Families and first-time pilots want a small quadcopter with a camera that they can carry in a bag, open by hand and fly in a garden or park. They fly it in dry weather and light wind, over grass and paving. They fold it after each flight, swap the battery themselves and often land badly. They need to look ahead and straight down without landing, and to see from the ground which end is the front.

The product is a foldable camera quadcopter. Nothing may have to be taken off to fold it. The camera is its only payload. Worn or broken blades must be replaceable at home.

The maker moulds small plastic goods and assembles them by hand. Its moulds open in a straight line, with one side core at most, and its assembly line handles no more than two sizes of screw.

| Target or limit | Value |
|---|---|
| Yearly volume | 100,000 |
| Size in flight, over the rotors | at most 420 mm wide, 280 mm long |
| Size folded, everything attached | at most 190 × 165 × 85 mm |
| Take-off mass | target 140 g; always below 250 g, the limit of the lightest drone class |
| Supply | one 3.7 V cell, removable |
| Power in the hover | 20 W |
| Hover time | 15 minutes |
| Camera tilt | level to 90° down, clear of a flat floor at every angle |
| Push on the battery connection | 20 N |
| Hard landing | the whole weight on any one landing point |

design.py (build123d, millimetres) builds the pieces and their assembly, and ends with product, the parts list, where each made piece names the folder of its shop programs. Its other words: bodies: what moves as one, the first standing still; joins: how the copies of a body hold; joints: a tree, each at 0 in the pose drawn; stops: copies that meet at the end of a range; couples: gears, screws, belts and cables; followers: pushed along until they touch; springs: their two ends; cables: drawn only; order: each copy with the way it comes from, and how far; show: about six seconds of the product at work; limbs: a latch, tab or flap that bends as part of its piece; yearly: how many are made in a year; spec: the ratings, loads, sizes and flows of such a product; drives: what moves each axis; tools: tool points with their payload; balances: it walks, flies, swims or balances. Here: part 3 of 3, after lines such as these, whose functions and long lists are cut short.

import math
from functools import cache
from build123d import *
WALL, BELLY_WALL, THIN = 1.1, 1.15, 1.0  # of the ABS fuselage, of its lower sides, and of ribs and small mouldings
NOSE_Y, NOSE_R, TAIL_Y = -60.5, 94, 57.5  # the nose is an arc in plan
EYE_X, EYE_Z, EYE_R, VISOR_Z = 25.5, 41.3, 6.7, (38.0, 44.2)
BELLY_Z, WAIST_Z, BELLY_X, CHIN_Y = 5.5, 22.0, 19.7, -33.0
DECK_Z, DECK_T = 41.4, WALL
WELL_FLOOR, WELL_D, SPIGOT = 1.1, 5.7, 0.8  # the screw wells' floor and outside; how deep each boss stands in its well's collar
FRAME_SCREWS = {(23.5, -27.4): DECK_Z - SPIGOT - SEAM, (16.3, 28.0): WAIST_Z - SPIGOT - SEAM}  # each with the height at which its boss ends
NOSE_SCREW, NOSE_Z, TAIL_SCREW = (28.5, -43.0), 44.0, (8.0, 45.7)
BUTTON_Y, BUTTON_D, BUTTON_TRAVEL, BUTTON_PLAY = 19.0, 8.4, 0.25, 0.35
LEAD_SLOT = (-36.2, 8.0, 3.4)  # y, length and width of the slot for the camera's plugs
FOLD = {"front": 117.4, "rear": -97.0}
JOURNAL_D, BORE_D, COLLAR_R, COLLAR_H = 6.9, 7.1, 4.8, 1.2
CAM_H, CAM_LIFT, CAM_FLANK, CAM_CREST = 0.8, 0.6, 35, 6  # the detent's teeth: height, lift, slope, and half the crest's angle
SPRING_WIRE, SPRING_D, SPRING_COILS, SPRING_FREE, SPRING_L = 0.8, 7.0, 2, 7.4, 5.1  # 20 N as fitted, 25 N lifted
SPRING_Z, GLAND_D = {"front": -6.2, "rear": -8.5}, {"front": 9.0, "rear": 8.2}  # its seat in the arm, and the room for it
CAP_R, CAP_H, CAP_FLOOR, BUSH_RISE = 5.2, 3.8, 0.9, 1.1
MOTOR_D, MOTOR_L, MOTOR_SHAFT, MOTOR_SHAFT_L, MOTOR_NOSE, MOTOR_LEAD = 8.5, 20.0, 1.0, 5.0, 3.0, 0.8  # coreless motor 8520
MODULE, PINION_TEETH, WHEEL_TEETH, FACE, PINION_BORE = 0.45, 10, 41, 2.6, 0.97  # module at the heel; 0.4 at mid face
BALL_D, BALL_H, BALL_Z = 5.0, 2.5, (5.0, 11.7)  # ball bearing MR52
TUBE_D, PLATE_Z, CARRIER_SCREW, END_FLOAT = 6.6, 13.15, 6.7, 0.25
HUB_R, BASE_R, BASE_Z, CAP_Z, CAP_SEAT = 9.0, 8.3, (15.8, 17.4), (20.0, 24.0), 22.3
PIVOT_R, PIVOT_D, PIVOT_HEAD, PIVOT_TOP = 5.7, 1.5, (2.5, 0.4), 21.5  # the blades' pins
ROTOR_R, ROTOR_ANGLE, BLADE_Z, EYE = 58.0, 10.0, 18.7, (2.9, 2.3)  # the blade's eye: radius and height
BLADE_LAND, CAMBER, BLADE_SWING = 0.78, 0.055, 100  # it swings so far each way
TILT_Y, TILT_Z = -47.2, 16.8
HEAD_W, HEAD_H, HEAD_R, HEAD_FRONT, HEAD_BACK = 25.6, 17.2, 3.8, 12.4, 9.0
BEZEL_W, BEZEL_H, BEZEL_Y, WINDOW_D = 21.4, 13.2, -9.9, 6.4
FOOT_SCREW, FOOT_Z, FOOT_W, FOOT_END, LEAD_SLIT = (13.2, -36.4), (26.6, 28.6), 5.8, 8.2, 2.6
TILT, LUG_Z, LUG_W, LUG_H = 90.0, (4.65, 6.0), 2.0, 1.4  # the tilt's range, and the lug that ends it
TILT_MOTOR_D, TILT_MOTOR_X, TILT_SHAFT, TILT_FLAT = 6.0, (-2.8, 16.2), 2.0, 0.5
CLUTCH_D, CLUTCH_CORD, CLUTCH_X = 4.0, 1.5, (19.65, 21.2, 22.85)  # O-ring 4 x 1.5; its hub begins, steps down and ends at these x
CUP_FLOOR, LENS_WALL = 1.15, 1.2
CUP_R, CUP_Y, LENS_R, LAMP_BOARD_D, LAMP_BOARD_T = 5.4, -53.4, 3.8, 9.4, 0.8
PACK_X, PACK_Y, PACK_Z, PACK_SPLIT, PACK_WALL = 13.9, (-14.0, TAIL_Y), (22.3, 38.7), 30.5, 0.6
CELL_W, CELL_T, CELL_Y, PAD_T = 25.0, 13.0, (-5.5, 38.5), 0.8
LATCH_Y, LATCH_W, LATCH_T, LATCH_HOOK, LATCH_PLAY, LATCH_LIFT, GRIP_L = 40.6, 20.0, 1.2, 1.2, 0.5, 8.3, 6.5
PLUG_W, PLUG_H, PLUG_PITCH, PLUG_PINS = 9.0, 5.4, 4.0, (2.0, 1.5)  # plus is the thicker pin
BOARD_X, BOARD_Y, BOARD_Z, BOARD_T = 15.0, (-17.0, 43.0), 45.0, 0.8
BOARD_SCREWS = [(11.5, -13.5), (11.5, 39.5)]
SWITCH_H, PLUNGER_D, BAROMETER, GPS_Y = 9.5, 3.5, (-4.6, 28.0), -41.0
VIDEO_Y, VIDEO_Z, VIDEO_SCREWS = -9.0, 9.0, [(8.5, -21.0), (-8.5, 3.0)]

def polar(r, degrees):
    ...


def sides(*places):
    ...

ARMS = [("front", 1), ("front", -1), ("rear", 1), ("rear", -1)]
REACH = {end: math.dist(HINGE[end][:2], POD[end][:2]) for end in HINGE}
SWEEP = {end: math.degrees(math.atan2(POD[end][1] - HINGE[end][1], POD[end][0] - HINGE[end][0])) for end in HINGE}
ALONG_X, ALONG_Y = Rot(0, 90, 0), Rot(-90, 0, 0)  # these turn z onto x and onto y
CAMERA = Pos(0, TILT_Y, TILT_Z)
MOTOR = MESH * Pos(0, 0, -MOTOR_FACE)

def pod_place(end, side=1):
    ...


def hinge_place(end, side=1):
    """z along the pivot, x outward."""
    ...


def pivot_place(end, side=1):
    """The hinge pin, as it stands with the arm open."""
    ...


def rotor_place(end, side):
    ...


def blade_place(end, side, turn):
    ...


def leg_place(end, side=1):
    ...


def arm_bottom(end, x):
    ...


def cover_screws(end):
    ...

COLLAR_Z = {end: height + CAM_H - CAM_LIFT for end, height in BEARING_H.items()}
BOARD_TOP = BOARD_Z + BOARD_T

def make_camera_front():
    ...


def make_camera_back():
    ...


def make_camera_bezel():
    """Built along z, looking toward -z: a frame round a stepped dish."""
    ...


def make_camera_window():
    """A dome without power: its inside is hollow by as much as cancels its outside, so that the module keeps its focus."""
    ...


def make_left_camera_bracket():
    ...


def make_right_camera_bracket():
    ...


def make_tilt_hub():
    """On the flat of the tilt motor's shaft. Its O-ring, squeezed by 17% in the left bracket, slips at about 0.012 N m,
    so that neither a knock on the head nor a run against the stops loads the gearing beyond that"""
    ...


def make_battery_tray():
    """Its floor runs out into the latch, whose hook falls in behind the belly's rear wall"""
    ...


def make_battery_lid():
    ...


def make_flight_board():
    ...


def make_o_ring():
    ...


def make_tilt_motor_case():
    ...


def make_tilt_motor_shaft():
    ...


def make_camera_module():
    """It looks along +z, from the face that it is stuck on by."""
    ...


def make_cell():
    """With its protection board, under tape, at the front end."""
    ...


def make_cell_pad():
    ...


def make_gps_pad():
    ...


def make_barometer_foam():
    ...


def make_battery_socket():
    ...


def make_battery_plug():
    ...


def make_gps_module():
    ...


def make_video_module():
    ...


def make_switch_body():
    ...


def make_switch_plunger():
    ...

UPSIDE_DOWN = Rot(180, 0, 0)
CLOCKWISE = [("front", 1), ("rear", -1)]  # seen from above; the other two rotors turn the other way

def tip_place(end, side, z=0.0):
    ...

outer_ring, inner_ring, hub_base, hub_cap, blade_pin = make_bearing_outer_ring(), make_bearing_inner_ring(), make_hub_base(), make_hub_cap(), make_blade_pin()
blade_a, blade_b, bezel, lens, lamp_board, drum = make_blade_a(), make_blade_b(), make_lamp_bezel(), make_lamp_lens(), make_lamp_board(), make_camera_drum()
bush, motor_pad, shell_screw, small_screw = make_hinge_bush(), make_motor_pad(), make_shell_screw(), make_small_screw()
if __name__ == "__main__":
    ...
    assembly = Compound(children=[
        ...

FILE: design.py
        *[rotor_place(*at) * Pos(x, 0, 0) * blade_pin for at in ARMS for x in (PIVOT_R, -PIVOT_R)],  # Blade pin
        *[blade_place(*at, turn) * blade_a for at in ARMS if at not in CLOCKWISE for turn in (0, 180)],  # Blade A
        *[blade_place(*at, turn) * blade_b for at in CLOCKWISE for turn in (0, 180)],  # Blade B
        CAMERA * make_camera_front(),  # Camera front-1
        CAMERA * make_camera_back(),  # Camera back-1
        CAMERA * Pos(0, BEZEL_Y, 0) * ALONG_Y * make_camera_bezel(),  # Camera bezel-1
        CAMERA * Pos(0, BEZEL_Y, 0) * ALONG_Y * make_camera_window(),  # Camera window-1
        CAMERA * Pos(0, BEZEL_Y + THIN, 0) * Rot(90, 0, 0) * make_camera_module(),  # Camera module-1
        CAMERA * ALONG_X * make_tilt_motor_case(),  # Tilt motor case-1
        CAMERA * ALONG_X * make_tilt_motor_shaft(),  # Tilt motor shaft-1
        CAMERA * ALONG_X * make_tilt_hub(),  # Tilt hub-1
        CAMERA * ALONG_X * Pos(0, 0, CLUTCH_X[1] + CLUTCH_CORD / 2 + 0.1) * make_o_ring(),  # Tilt O-ring-1
        CAMERA * make_left_camera_bracket(),  # Left camera bracket-1
        CAMERA * make_right_camera_bracket(),  # Right camera bracket-1
        *[CAMERA * Rot(0, side * 90, 0) * drum for side in (1, -1)],  # Camera drum
        Location() * make_battery_tray(),  # Battery tray-1
        Location() * make_battery_lid(),  # Battery lid-1
        Pos(0, 0, PACK_Z[0] + PACK_WALL + PAD_T) * make_cell(),  # Cell-1
        Pos(0, sum(CELL_Y) / 2, PACK_Z[0] + PACK_WALL) * make_cell_pad(),  # Cell pad-1
        Pos(0, PACK_Y[0], PACK_SPLIT) * make_battery_socket(),  # Battery socket-1
        Pos(0, PACK_Y[0], PACK_SPLIT) * make_battery_plug(),  # Battery plug-1
        Pos(0, 0, BOARD_Z) * make_flight_board(),  # Flight board-1
        Pos(0, BUTTON_Y, BOARD_TOP) * make_switch_body(),  # Switch body-1
        Pos(0, BUTTON_Y, BOARD_TOP) * make_switch_plunger(),  # Switch plunger-1
        Pos(*BAROMETER, BOARD_TOP) * make_barometer_foam(),  # Barometer foam-1
        Pos(0, GPS_Y, DECK_Z + DECK_T) * make_gps_pad(),  # GPS pad-1
        Pos(0, GPS_Y, DECK_Z + DECK_T + 1) * make_gps_module(),  # GPS module-1
        Pos(0, VIDEO_Y, VIDEO_Z) * make_video_module(),  # Video module-1
        *[Pos(*at, z - WELL_FLOOR) * UPSIDE_DOWN * shell_screw for place, z in FRAME_SCREWS.items() for at in sides(place)],  # Frame screw
        *[Pos(*at, z) * UPSIDE_DOWN * shell_screw for place, z in ((NOSE_SCREW, NOSE_Z - WELL_FLOOR), (TAIL_SCREW, DECK_Z)) for at in sides(place)],  # Shell screw
        *[Pos(*at, FOOT_Z[0]) * UPSIDE_DOWN * shell_screw for at in sides(FOOT_SCREW)],  # Bracket screw
        *[tip_place("front", side, -CAP_FLOOR) * UPSIDE_DOWN * small_screw for side in (1, -1)],  # Bush screw
        *[tip_place("rear", side, -CAP_FLOOR) * UPSIDE_DOWN * small_screw for side in (1, -1)],  # Cap screw
        *[Pos(*at, BOARD_TOP) * small_screw for at in sides(*BOARD_SCREWS)],  # Board screw
        *[Pos(*at, VIDEO_Z + 1) * small_screw for at in VIDEO_SCREWS],  # Video screw
        *[rotor_place(*at) * Pos(0, 0, CAP_SEAT) * small_screw for at in ARMS],  # Hub screw
        *[pod_place(*at) * Pos(0, y, BALL_Z[1] + BALL_H) * small_screw for at in ARMS for y in (CARRIER_SCREW, -CARRIER_SCREW)],  # Carrier screw
        *[pod_place(*at) * Pos(seat) * UPSIDE_DOWN * small_screw for at in ARMS for seat in cover_screws(at[0])],  # Cover screw
    ])


GREY, SILVER, BLACK = "#c9cacd plastic", "#a9aaae paint", "#141416 plastic"
MADE = {
    **dict.fromkeys(["Upper shell", "Middle frame", "Lower shell"], ("ABS", GREY)),
    **{f"{end} {hand} {kind}": ("PA6", GREY) for end in ("Front", "Rear") for hand in ("left", "right") for kind in ("arm", "cover")},
    **dict.fromkeys(["Front leg", "Rear leg", "Hinge bush", "Hinge cap", "Drive carrier", "Battery tray", "Battery lid"], ("PA6", GREY)),
    **dict.fromkeys(["Camera front", "Camera back", "Left camera bracket", "Right camera bracket"], ("ABS", "#b4b5b9 plastic")),
    **dict.fromkeys(["Hub base", "Camera bezel"], ("ABS", BLACK)), "Hub cap": ("PA6", BLACK),
    **dict.fromkeys(["Front hinge pin", "Rear hinge pin", "Pinion", "Tilt hub"], ("acetal (POM)", "white plastic")),
    **dict.fromkeys(["Blade A", "Blade B"], ("PP", "#2a2a2e plastic")),
    **dict.fromkeys(["Rotor shaft", "Blade pin"], ("stainless steel 304", "stainless steel")),
    "Flight board": ("FR4", "blue plastic"), "Lamp board": ("FR4", "white plastic"), "Power button": ("ABS", GREY),
    "Visor": ("PC", "#08080a plastic"), "Tail light": ("PC", "#e8141c plastic"), "Lamp lens": ("PC", "#fafafa plastic"), "Lamp bezel": ("ABS", "#46484e paint"),
    "Camera window": ("acrylic", "clear"), "Camera drum": ("ABS", SILVER), "Rotor gear": ("PA6", "white plastic"), "Detent spring": ("spring steel", "steel"),
}
pieces = {name: {"folder": name.lower().replace(" ", "_"), "material": material, "finish": finish} for name, (material, finish) in MADE.items()}

MOTOR_NAME = "coreless motor 8.5 x 20, shaft 1, 3.7 V, 60000 rpm, 0.27 ohm"
TILT_NAME = "planetary gear motor 6 x 19, 700:1, 3.7 V, 30 rpm, 0.02 N m, shaft 2 with flat"
BEARING_NAME, SWITCH_NAME = "ball bearing MR52ZZ 2 x 5 x 2.5", "tactile switch 6 x 6 x 9.5, surface mount, 1.6 N"
pieces |= {name: {"bought": bought, "material": material, "finish": finish, "grams": grams} for name, bought, material, finish, grams in [
    ("Motor can", MOTOR_NAME, "steel, nickel plated", "nickel", 5.47),
    ("Motor shaft", MOTOR_NAME, "stainless steel", "steel", 0.18),
    ("Bearing outer ring", BEARING_NAME, "bearing steel", "steel", 0.13),
    ("Bearing inner ring", BEARING_NAME, "bearing steel", "steel", 0.06),
    ("Tilt motor case", TILT_NAME, "steel and acetal", "nickel", 1.2),
    ("Tilt motor shaft", TILT_NAME, "steel", "steel", 0.15),
    ("Camera module", "CMOS camera module 8.5 x 8.5 with fixed lens and four-core serial lead, 2.8 V", "plastic and glass", "#0c1412 plastic", 0.5),
    ("Cell", "lithium polymer pouch cell 132544, 3.7 V, 1500 mAh, 20 C, with protection board and thermistor", "foil pouch, lithium polymer", "silver foil", 30),
    ("Cell pad", "double-sided foam tape 18 x 32 x 0.8", "foam", "black foam", 0.1),
    ("Motor pad", "self-adhesive firm silicone foam pad 6 x 4 x 1, 200 C", "foam", "black foam", 0.02),
    ("GPS pad", "double-sided foam tape 14 x 14 x 1", "foam", "black foam", 0.05),
    ("Barometer foam", "self-adhesive open-cell foam block 6 x 6 x 4", "foam", "black foam", 0.02),
    ("Battery socket", "polarised two-pole battery connector socket, 15 A", "PA6 and brass", "black plastic", 0.5),
    ("Battery plug", "polarised two-pole battery connector plug, 15 A", "PA6 and brass", "black plastic", 0.5),
    ("GPS module", "GPS receiver and compass module 20 x 20 with 15 mm ceramic patch, 2.7 to 3.6 V", "ceramic and FR4", "#b99a72 plastic", 4.5),
    ("Video module", "Wi-Fi video transmitter module 22 x 30 with wire aerial and 2.8 V camera supply, 3.7 V 0.9 W", "FR4", "#1d5a34 plastic", 2.5),
    ("Switch body", SWITCH_NAME, "PA6", "black plastic", 0.25),
    ("Switch plunger", SWITCH_NAME, "POM", "grey plastic", 0.09),
]}
pieces |= {f"{use} screw": {"bought": "TAPPING 1.7x6"} for use in ("Frame", "Shell", "Bracket")}
pieces |= {f"{use} screw": {"bought": "TAPPING 1.4x4"} for use in ("Board", "Video", "Carrier", "Cover", "Bush", "Cap")}
pieces |= {"Hub screw": {"bought": "TAPPING 1.4x4", "finish": "blackened steel"}, "Tilt O-ring": {"bought": "ORING 4x1.5"}}


def spot(place, *point):
    return [round(v, 3) for v in (place * Pos(*point)).position]


def way(place, *direction):
    return [round(a - b, 4) for a, b in zip((place * Pos(*direction)).position, place.position)]


def copies(name, *numbers):
    return [f"{name}-{n}" for n in numbers]


def put(names, direction, travel):
    return {"put": [names] if isinstance(names, str) else names, "from": list(direction), "travel": travel}


UP, DOWN, AHEAD, BEHIND = (0, 0, 1), (0, 0, -1), (0, -1, 0), (0, 1, 0)

# A rotor hovers the aircraft at 6,900 rpm, 4 mN m and 2.1 A. At full throttle the four lift 1.8 times its weight, leads included, on a fresh cell,
# and 1.4 times on a nearly empty one. These are worked out from the blades, a warm motor of 0.3 ohm, 0.07 ohm in its leads, plug
# and transistor, and 0.032 ohm in the pack; they are not measured.
ROTOR_RPM, ROTOR_RATED, ROTOR_PEAK, RATIO = 9200, 0.005, 0.007, WHEEL_TEETH / PINION_TEETH
STOW = {"front": (20, 84), "rear": (-30, 84)}  # for folding: the blades' heading from the arm, and how far each is swung in
bodies = {"fuselage": ["Lower shell-1"]}
joins, joints, stops, couples, drives, followers, springs, arm_groups, rotor_steps, stowed = [], [], [], [], [], [], [], [], [], {}

for n, (end, side) in enumerate(ARMS, 1):
    name, k, pair = f"{end} {'left' if side > 0 else 'right'}", 1 if side > 0 else 2, (2 * n - 1, 2 * n)
    arm_copy, cover_copy = (f"{name.capitalize()} {kind}-1" for kind in ("arm", "cover"))
    leg_copy, pin_copy = (f"{end.capitalize()} {kind}-{k}" for kind in ("leg", "hinge pin"))
    blades = copies("Blade B" if (end, side) in CLOCKWISE else "Blade A", *((1, 2) if end == "front" else (3, 4)))
    pod, hinge, plate = pod_place(end, side), hinge_place(end, side), "Middle frame-1" if end == "front" else "Lower shell-1"
    outer, inner, pivots = (copies(kind, *pair) for kind in ("Bearing outer ring", "Bearing inner ring", "Blade pin"))
    bodies[f"{name} pin"] = [pin_copy, *([f"Hinge bush-{k}", f"Bush screw-{k}"] if end == "front" else [f"Hinge cap-{k}", f"Cap screw-{k}"])]
    bodies[f"{name} arm"] = [arm_copy, cover_copy, leg_copy, f"Detent spring-{n}", f"Drive carrier-{n}", f"Motor can-{n}", f"Motor pad-{n}", *outer, *copies("Carrier screw", *pair), *copies("Cover screw", *pair)]
    bodies[f"{name} rotor"] = [f"Rotor shaft-{n}", f"Rotor gear-{n}", f"Hub base-{n}", f"Hub cap-{n}", f"Hub screw-{n}", *inner, *pivots]
    bodies[f"{name} motor"] = [f"Motor shaft-{n}", f"Pinion-{n}"]
    # Two screws hold the cover; the snap only keeps its bowl seated, and is prised off. Legs are welded on ultrasonically.
    joins += [[leg_copy, cover_copy, "weld"], [cover_copy, arm_copy, "snap"], [f"Motor pad-{n}", f"Motor can-{n}", "glue"],
              [f"Pinion-{n}", f"Motor shaft-{n}", "press"], [f"Rotor gear-{n}", f"Rotor shaft-{n}", "press"], [f"Hub base-{n}", f"Rotor shaft-{n}", "press"],
              *([copy, f"Drive carrier-{n}", "press"] for copy in outer), *([copy, f"Hub base-{n}", "press"] for copy in pivots),
              *([copy, f"Rotor shaft-{n}", "press"] for copy in inner)]  # the inner rings are a push fit, between gear and hub
    heading, swing = STOW[end]
    turn = (SWEEP[end] + 180 + heading - 90 if side > 0 else -SWEEP[end] - heading - 90) - ROTOR_ANGLE
    stowed[name] = {f"{name} rotor": round((turn + 180) % 360 - 180), f"{name} blade 1": swing, f"{name} blade 2": -swing}
    fold = side * FOLD[end]  # the greased teeth press the arm on its stop, and let go at about 0.1 N m; in the last 12 degrees they pull it home
    joints += [
        {"name": f"{name} fold", "type": "hinge", "on": "fuselage", "moves": f"{name} arm", "at": spot(hinge, 0, 0, 0), "axis": way(hinge, 0, 0, math.copysign(1, fold)), "range": [0, abs(fold)],
         "holds_by": [pin_copy, plate], "lifted": True, "after": dict(stowed[name])},
        {"name": f"{name} detent", "type": "slide", "on": f"{name} arm", "moves": f"{name} pin", "at": spot(hinge, 0, 0, 0), "axis": way(hinge, 0, 0, 1), "range": [CAM_LIFT - CAM_H, CAM_H]},
        {"name": f"{name} rotor", "type": "hinge", "on": f"{name} arm", "moves": f"{name} rotor", "at": spot(pod, 0, 0, BALL_Z[1]), "axis": UP},
        {"name": f"{name} motor", "type": "hinge", "on": f"{name} arm", "moves": f"{name} motor", "at": spot(pod * MOTOR, 0, 0, 0), "axis": way(pod * MOTOR, 0, 0, 1)}]
    for i, blade in enumerate(blades):  # a blade swings freely, and its own spin pulls it straight
        bodies[f"{name} blade {i + 1}"] = [blade]
        joints.append({"name": f"{name} blade {i + 1}", "type": "hinge", "on": f"{name} rotor", "moves": f"{name} blade {i + 1}", "at": spot(blade_place(end, side, 180 * i), 0, 0, 0), "axis": UP, "range": [-BLADE_SWING, BLADE_SWING], "holds_by": "load"})
        stops += [{"joint": f"{name} blade {i + 1}", "at": at, "between": [blade, f"Hub base-{n}"]} for at in (-BLADE_SWING, BLADE_SWING)]
    stops += [{"joint": f"{name} fold", "at": 0, "between": [arm_copy, "Lower shell-1"]}, {"joint": f"{name} fold", "at": abs(fold), "between": [arm_copy, "Middle frame-1" if end == "front" else "Lower shell-1"]}]
    followers.append({"joint": f"{name} detent", "between": [pin_copy, plate], "toward": -1})
    springs.append({"copy": f"Detent spring-{n}", "from": [f"{name} arm", spot(hinge, 0, 0, SPRING_Z[end])], "to": [f"{name} pin", spot(hinge, 0, 0, SPRING_Z[end] - SPRING_L)]})
    couples.append({"follows": f"{name} motor", "drive": f"{name} rotor", "ratio": -RATIO, "between": [f"Pinion-{n}", f"Rotor gear-{n}"]})
    drives.append({"joint": f"{name} rotor", "by": [f"Motor can-{n}", f"Motor shaft-{n}"], "rated": ROTOR_RATED, "peak": ROTOR_PEAK, "speed": ROTOR_RPM * 6})
    arm_groups += [
        {"group": f"carrier {n}", "steps": [{"put": [f"Drive carrier-{n}"]}, put([outer[0], inner[0]], DOWN, 6), put([outer[1], inner[1]], UP, 8)]},
        {"group": f"shaft {n}", "steps": [{"put": [f"Rotor shaft-{n}"]}, put(f"Rotor gear-{n}", UP, 20)]},
        {"group": f"motor {n}", "steps": [{"put": [f"Motor can-{n}", f"Motor shaft-{n}"]}, put(f"Pinion-{n}", way(pod * MOTOR, 0, 0, 1), 8), put(f"Motor pad-{n}", DOWN, 5)]},
        {"group": f"hub {n}", "steps": [{"put": [f"Hub base-{n}"]}, put(pivots, DOWN, 10)]},
        {"group": f"cover {n}", "steps": [{"put": [cover_copy]}, put(leg_copy, way(leg_place(end, side), 0, 0, -1), 8)]},
        {"group": f"arm {n}", "steps": [{"put": [arm_copy]}, put(f"@carrier {n}", UP, 15), put(copies("Carrier screw", *pair), UP, 10), put(f"@motor {n}", DOWN, 15), put(f"@shaft {n}", DOWN, 22),
                                        put(f"@hub {n}", UP, 8), put(f"@cover {n}", DOWN, 15), put(copies("Cover screw", *pair), DOWN, 10)]}]
    rotor_steps += [put(blades, UP, 8), put(f"Hub cap-{n}", UP, 8), put(f"Hub screw-{n}", UP, 8)]

for joint in joints:  # the rear arms fold first, under the front ones
    if joint["name"].startswith("front") and joint["name"].endswith("fold"):
        rear = joint["name"].replace("front", "rear")
        joint["after"] |= {**stowed[rear.removesuffix(" fold")], rear: -FOLD["rear"]}

bodies["camera"] = [f"{name}-1" for name in ("Camera front", "Camera back", "Camera bezel", "Camera window", "Camera module", "Tilt motor case")]
bodies["battery"] = [f"{name}-1" for name in ("Battery tray", "Battery lid", "Cell", "Cell pad", "Battery socket")]
bodies["button"] = ["Power button-1", "Switch plunger-1"]
joints += [  # the gearing holds the camera, the latch's hook the battery, and the switch's own dome the button
    {"name": "camera tilt", "type": "hinge", "on": "fuselage", "moves": "camera", "at": [0, TILT_Y, TILT_Z], "axis": [1, 0, 0], "range": [0, TILT]},
    {"name": "battery", "type": "slide", "on": "fuselage", "moves": "battery", "at": [0, TAIL_Y, PACK_SPLIT], "axis": BEHIND, "range": [0, TAIL_Y - PACK_Y[0] + 2], "comes_out": True,
     "holds_by": ["Battery tray-1", "Lower shell-1"], "after": {"latch": LATCH_LIFT}},
    {"name": "button", "type": "slide", "on": "fuselage", "moves": "button", "at": [0, BUTTON_Y, BOARD_TOP + SWITCH_H], "axis": DOWN, "range": [0, BUTTON_TRAVEL], "holds_by": ["Switch plunger-1", "Switch body-1"]}]
drives.append({"joint": "camera tilt", "by": ["Tilt motor shaft-1", "Tilt motor case-1"], "rated": 0.008, "peak": 0.012, "speed": 180})  # the clutch sets the peak
stops += [{"joint": "battery", "at": 0, "between": ["Battery lid-1", "Middle frame-1"]}, {"joint": "button", "at": BUTTON_TRAVEL, "between": ["Switch plunger-1", "Switch body-1"]},
          *({"joint": "camera tilt", "at": at, "between": ["Camera back-1", "Left camera bracket-1"]} for at in (0, TILT))]
joins += [[f"{a}-1", f"{b}-1", how] for a, b, how in [
    ("Camera back", "Camera front", "glue"), ("Camera bezel", "Camera front", "glue"), ("Camera window", "Camera bezel", "glue"), ("Camera module", "Camera front", "glue"), ("Tilt motor case", "Camera back", "glue"),
    ("Battery lid", "Battery tray", "weld"), ("Cell pad", "Battery tray", "glue"), ("Cell", "Cell pad", "glue"), ("Battery socket", "Battery tray", "glue"), ("Battery plug", "Middle frame", "glue"),
    ("GPS pad", "Middle frame", "glue"), ("GPS module", "GPS pad", "glue"), ("Barometer foam", "Flight board", "glue"), ("Switch body", "Flight board", "solder"), ("Power button", "Switch plunger", "press"),
    ("Tilt hub", "Tilt motor shaft", "press")]]
for k, hand in ((1, "Left"), (2, "Right")):
    joins += [[f"Lamp bezel-{k}", "Visor-1", "glue"], [f"Lamp lens-{k}", f"Lamp bezel-{k}", "glue"], [f"Lamp board-{k}", "Visor-1", "glue"], [f"Camera drum-{k}", f"{hand} camera bracket-1", "glue"]]

REAR_PIVOT = way(hinge_place("rear"), 0, 0, 1)
UNDER_PIVOT = [-v for v in REAR_PIVOT]
order = [
    *arm_groups,
    {"group": "frame", "steps": [{"put": ["Middle frame-1"]}, put("Battery plug-1", DOWN, 12)]},
    {"group": "board", "steps": [{"put": ["Flight board-1"]}, put(["Switch body-1", "Switch plunger-1"], UP, 6), put("Barometer foam-1", UP, 6)]},
    {"group": "visor", "steps": [{"put": ["Visor-1"]}, put(copies("Lamp bezel", 1, 2), AHEAD, 10), put(copies("Lamp lens", 1, 2), AHEAD, 10), put(copies("Lamp board", 1, 2), BEHIND, 8)]},
    {"group": "camera", "steps": [{"put": ["Camera front-1"]}, put("Camera module-1", BEHIND, 14), put(["Tilt motor case-1", "Tilt motor shaft-1"], BEHIND, 10), put("Camera back-1", BEHIND, 10),
                                  put("Camera bezel-1", AHEAD, 6), put("Camera window-1", AHEAD, 6), put("Tilt hub-1", (1, 0, 0), 6), put("Left camera bracket-1", (1, 0, 0), 15), put("Tilt O-ring-1", (1, 0, 0), 6),
                                  put("Right camera bracket-1", (-1, 0, 0), 15), put("Camera drum-1", (1, 0, 0), 6), put("Camera drum-2", (-1, 0, 0), 6)]},
    {"group": "battery", "steps": [{"put": ["Battery tray-1"]}, put("Cell pad-1", UP, 12), put("Cell-1", UP, 12), put("Battery socket-1", UP, 8), put("Battery lid-1", UP, 12)]},
    {"put": ["Lower shell-1"]}, put("Video module-1", UP, 40), put(copies("Video screw", 1, 2), UP, 40), put("@camera", DOWN, 30), put(copies("Bracket screw", 1, 2), DOWN, 30),
    put("@arm 3", UNDER_PIVOT, 30), put("@arm 4", UNDER_PIVOT, 30), put(copies("Rear hinge pin", 1, 2), REAR_PIVOT, 25),
    put(copies("Detent spring", 3, 4), UNDER_PIVOT, 8), put(copies("Hinge cap", 1, 2), UNDER_PIVOT, 8), put(copies("Cap screw", 1, 2), UNDER_PIVOT, 12),
    put("@frame", UP, 35), put(copies("Frame screw", 1, 2, 3, 4), DOWN, 45),
    *(step for k, side in ((1, 1), (2, -1)) for step in (put(f"@arm {k}", way(pod_place("front", side), 1, 0, 0), 20), put(f"Front hinge pin-{k}", UP, 20))),
    put(copies("Detent spring", 1, 2), DOWN, 8), put(copies("Hinge bush", 1, 2), DOWN, 8), put(copies("Bush screw", 1, 2), DOWN, 12),
    put("@board", UP, 15), put(copies("Board screw", 1, 2, 3, 4), UP, 12), put("GPS pad-1", UP, 10), put("GPS module-1", UP, 12), put("@visor", UP, 15),
    put("Tail light-1", UP, 20), put("Power button-1", UP, 10), put("Upper shell-1", UP, 40), put(copies("Shell screw", 1, 2, 3, 4), DOWN, 45), *rotor_steps, put("@battery", BEHIND, 80)]

# Supply rails
#   VBAT 3.7 V, 6 A in the hover and 15 A at most: cell -> its protection board, which is also the fuse -> polarised 15 A plug -> twisted 20 AWG pair -> J1 of the
#   flight board. The pack is taken out to be charged, by a USB charging lead in its socket.
#   +3V0 60 mA: regulator U5 on VBAT; processor, inertial chip, barometer and receiver.
# Loads and inputs
#   Rotor motors, 2.1 A each in the hover and 3.6 A at full throttle: transistors Q1 to Q4 with their diodes, 3.6 A plugs J2 to J5, a 26 AWG pair through each hinge pin.
#   All five motors return through shunt R19, which U6 reads. The processor ramps the throttle so that a start stays within those 3.6 A, and cuts
#   the motors within 0.1 s when the current is more than the throttle accounts for: a blocked rotor would draw 10 A.
#   Tilt motor, 0.1 A: bridge Q8 to Q11, plug J8, a pair through the right trunnion. It is pulsed down to 40 degrees a second, and timed from the upper stop,
#   against which it is run at power-up with its clutch slipping. Camera: one four-core lead through that trunnion to the video module.
#   Video module, 0.25 A: VBAT through transistor Q6, and a control line, on J7. GPS and compass: +3V0 through Q7, serial and I2C lines, on J6.
#   Headlights and tail lamps, 60 mA: transistor Q5, plug J9. Power button: SW1 wakes the processor or puts it to sleep, with every transistor off.
#   No two of the small plugs are alike: J8 has two pins, J7 three, J9 four and J6 six.
SOCKETS = {"J1": (0, -14.3), "J2": (11.2, -2.5), "J3": (-11.2, -2.5), "J4": (11.8, 34.2), "J5": (-11.8, 34.2), "J6": (-8.8, -7.8), "J7": (-0.2, -7.8), "J8": (4.6, -2.2), "J9": (8.6, -7.8), "AE1": (13.2, 15.6)}
SOCKET_TOP = BOARD_TOP + 3.6
cables = []


def lead(d, colour, *points):
    """points: body, place, and a point and a direction in that place's frame."""
    cables.append({"d": d, "finish": f"{colour} plastic", "through": [[body, spot(place, *at), way(place, *Vector(heading).normalized())] for body, place, at, heading in points]})


def inside(*points):
    return [("fuselage", Location(), at, heading) for at, heading in points]


def plugged(socket, dx=0.0, dy=0.0):
    x, y = SOCKETS[socket]
    return (x + dx, y + dy, SOCKET_TOP), DOWN


for n, (end, side) in enumerate(ARMS):
    body, pod, pivot, hinge = f"{end} {'left' if side > 0 else 'right'} arm", pod_place(end, side), pivot_place(end, side), hinge_place(end, side)
    slot = -math.copysign(1, FOLD[end]) * side
    for k, colour in zip((1, -1), ("black", "white") if (end, side) in CLOCKWISE else ("red", "blue")):
        (outer_screw, _, _), (inner_screw, _, _) = cover_screws(end)
        channel_points = [(body, pod, (x, slot * y + k * 0.45, arm_bottom(end, x) + z), (-1, 0, 0)) for x, y, z in ((outer_screw, 3.1, 6), (inner_screw, 3.1, 6), (9 - REACH[end], 1.6, 6.8))]
        if end == "front":
            onward = inside(((side * 16.5, -14.5 + k * 0.6, 50.2), (-side, 1, 0.7)), ((side * 12, -4.5 + k * 0.6, 53.4), (-side * 0.3, 1, 0)))
        else:
            onward = inside(((side * 18.4, 45.3 + side * k * 0.45, 29.4), (-side, 0, 0)), ((side * 15.6, 45.3 + side * k * 0.45, 32.5), UP), ((side * 15.3, 45.3 + side * k * 0.45, 47), UP), ((side * (12 + k * 0.5), 37.5, 53.3), (-side * 0.3, -1, 0)))
        over = COLLAR_Z[end] + COLLAR_H + CAM_LIFT + 0.5
        lead(MOTOR_LEAD, colour, (body, pod * MOTOR, (0, k * MOTOR_D / 5, 0.4 - MOTOR_L), DOWN), *channel_points, (body, pivot, (2.8, k * 0.45, -4.1), (-1, 0, 0.4)), (body, pivot, (0, k * 0.45, -1.5), UP),
             ("fuselage", hinge, (0, k * 0.45, over - 2.8), UP), ("fuselage", hinge, (-2.8, k * 0.45, over), (-1, 0, 0)), *onward, *inside(plugged(f"J{n + 2}", 0, k * 0.62)))

for k, colour in ((1, "red"), (-1, "black")):
    x = k * PLUG_PITCH / 2
    twist = [((dx, dy - 21.4, 34.5 + angle / 30), (-dy, dx, 1.9)) for angle in range(0, 361, 90) for dx, dy in [polar(k * 0.83, angle)]]  # twisted, to keep its field from the compass
    lead(1.6, colour, *inside(((x, PACK_Y[0] - 4, PACK_SPLIT), AHEAD), *twist, ((k * 0.9, -17.8, 50), BEHIND), ((k * 2.4, SOCKETS["J1"][1], BOARD_TOP), DOWN)))
    lead(1.3, colour, *[("battery", Location(), at, heading) for at, heading in (((k * 8, CELL_Y[0] - 2.6, 26.5), (0, -1, 0.8)), ((k * PLUG_W / 2, PACK_Y[0] + 3.6, PACK_SPLIT), (-k, -0.1, 0.5)))])
    for side in (1, -1):
        lead(0.6, colour, *inside(((side * EYE_X + k * 1.3, CUP_Y + CUP_FLOOR + LAMP_BOARD_T, EYE_Z + side * 1.9), BEHIND), ((side * 22 + k * 0.4, -45.5, 44.5 + side), (-side, 1, 0.5)), ((side * 16 + k * 0.4, -33, 50), (-side * 0.4, 1, 0.3)),
                                  ((7.6 + side * 3 + k * 0.4, -17, 53.5), (0.3 - side * 0.4, 1, 0)), plugged("J9", side + k * 0.5)))


def through_trunnion(offset):
    """Out of the head, round through the right bracket's slit, up beside its stay and into the nose."""
    return [("camera", CAMERA, (-15, 0, offset), (-1, 0, 0)), *[("fuselage", CAMERA, (x, y, z + offset), heading) for x, y, z, heading in (
        (-19.3, 0.5, 0, (-1, 0.45, 0)), (-21.4, 3.8, 0, (0, 1, 0)), (-19.6, 7.4, 0, (1, 0.7, 0)), (-16.6, 9.3, 0.5, (1, 0.7, 0.5)), (-12, 12.2, 5, (1, 0.1, 0.5)), (-7, 11.8, 7.5, (1, -0.1, 0.6)))],
        *inside(*(((offset - 2.5, LEAD_SLOT[0], z), UP) for z in (28.5, 31)))]


lead(1.2, "black", ("camera", CAMERA, (-4.25, -6, 0), (-1, 0, 0)), *through_trunnion(0), *inside(((-3.5, -32, 34.5), BEHIND), ((-5.5, -25, 27), (0, 0.4, -1)), ((-6, VIDEO_Y - 12.7, VIDEO_Z + 3.2), DOWN)))
for k, colour in ((1, "red"), (-1, "blue")):
    lead(0.5, colour, ("camera", CAMERA, (TILT_MOTOR_X[0], 0, k * 1.5), (-1, 0, 0)), *through_trunnion(k * 0.9),
         *inside(((-3.5 + k * 0.3, -28, 36.5), (0, 1, 0.2)), ((-4.2 + k * 0.3, -20, 42), UP), ((-4.2 + k * 0.3, -19.5, 48), (0, 0.2, 1)), ((0 + k * 0.4, -9, 55), (0.5, 1, 0)), plugged("J8", k * 0.5)))
lead(1.0, "grey", *inside(((3, VIDEO_Y - 12.7, VIDEO_Z + 3.9), UP), ((4.6, -22.5, 28), UP), ((4.2, -20.5, 42), UP), ((4.2, -20, 48), (0, 0.2, 1)), ((1.5, -12, 53.8), (-0.3, 1, 0)), plugged("J7")))
lead(1.1, "grey", *inside(((-7, GPS_Y + 13, DECK_Z + DECK_T + 3.5), BEHIND), ((-7.5, -18, 50), (0, 0.6, 1)), ((-8.4, -12, 54), BEHIND), plugged("J6")))
lead(0.5, "white", *inside(((*SOCKETS["AE1"], BOARD_TOP), UP), ((13.2, 13, 51), AHEAD), ((6, 2, 55), (-1, -0.6, 0)), ((-6, 0, 55), (-1, 0, 0))))  # receiver's aerial
lead(0.8, "black", *inside(((-8, VIDEO_Y + 8, VIDEO_Z + 1), UP), ((-6, VIDEO_Y + 14, VIDEO_Z + 4.5), BEHIND), ((-7, 30, BELLY_Z + WALL + 0.45), BEHIND)))  # Wi-Fi aerial

spin = {f"{end} {'left' if side > 0 else 'right'} rotor": -1 if (end, side) in CLOCKWISE else 1 for end, side in ARMS}
folded = {joint["name"]: joint["range"][1] for joint in joints if joint["name"].endswith("fold")}
product = {
    "name": "Folding camera quadcopter",
    "yearly": 100000,
    "pieces": pieces, "bodies": bodies, "joins": joins, "joints": joints, "stops": stops, "couples": couples, "drives": drives, "followers": followers, "springs": springs, "cables": cables, "order": order,
    "limbs": [{"name": "latch", "of": "Battery tray-1", "box": [[-LATCH_W / 2 - 0.3, LATCH_Y + 1, WAIST_Z - LATCH_HOOK - 0.3], [LATCH_W / 2 + 0.3, TAIL_Y + GRIP_L + 1, PACK_Z[0] + LATCH_T + 0.2]],
               "at": [0, LATCH_Y + 1, PACK_Z[0] + LATCH_T / 2], "axis": [1, 0, 0], "range": [0, LATCH_LIFT]}],
    "tools": [{"on": "Camera front-1", "at": [0, TILT_Y - HEAD_FRONT, TILT_Z], "payload_kg": 0}],
    "balances": True,
    "show": [
        {"move": {"button": BUTTON_TRAVEL}, "seconds": 0.3}, {"move": {"button": 0}, "light": True, "seconds": 0.2},
        {"move": {**{name: sign * 720 for name, sign in spin.items()}, "camera tilt": TILT}, "seconds": 1.5, "steady": True},
        {"move": {**{name: sign * 1440 for name, sign in spin.items()}, "camera tilt": 0}, "seconds": 1.5, "steady": True},
        {"move": {name: value + 1440 * spin.get(name, 0) for arm_values in stowed.values() for name, value in arm_values.items()}, "seconds": 0.8},
        {"move": {name: value for name, value in folded.items() if name.startswith("rear")}, "seconds": 1},
        {"move": {name: value for name, value in folded.items() if name.startswith("front")}, "seconds": 1}],
    "spec": {"grams": 140, "volts": 3.7, "watts": 20, "run_hours": 0.25, "loads": [{"on": "Battery plug-1", "newtons": 20, "way": list(AHEAD), "at": [0, PACK_Y[0], PACK_SPLIT]}]},
}
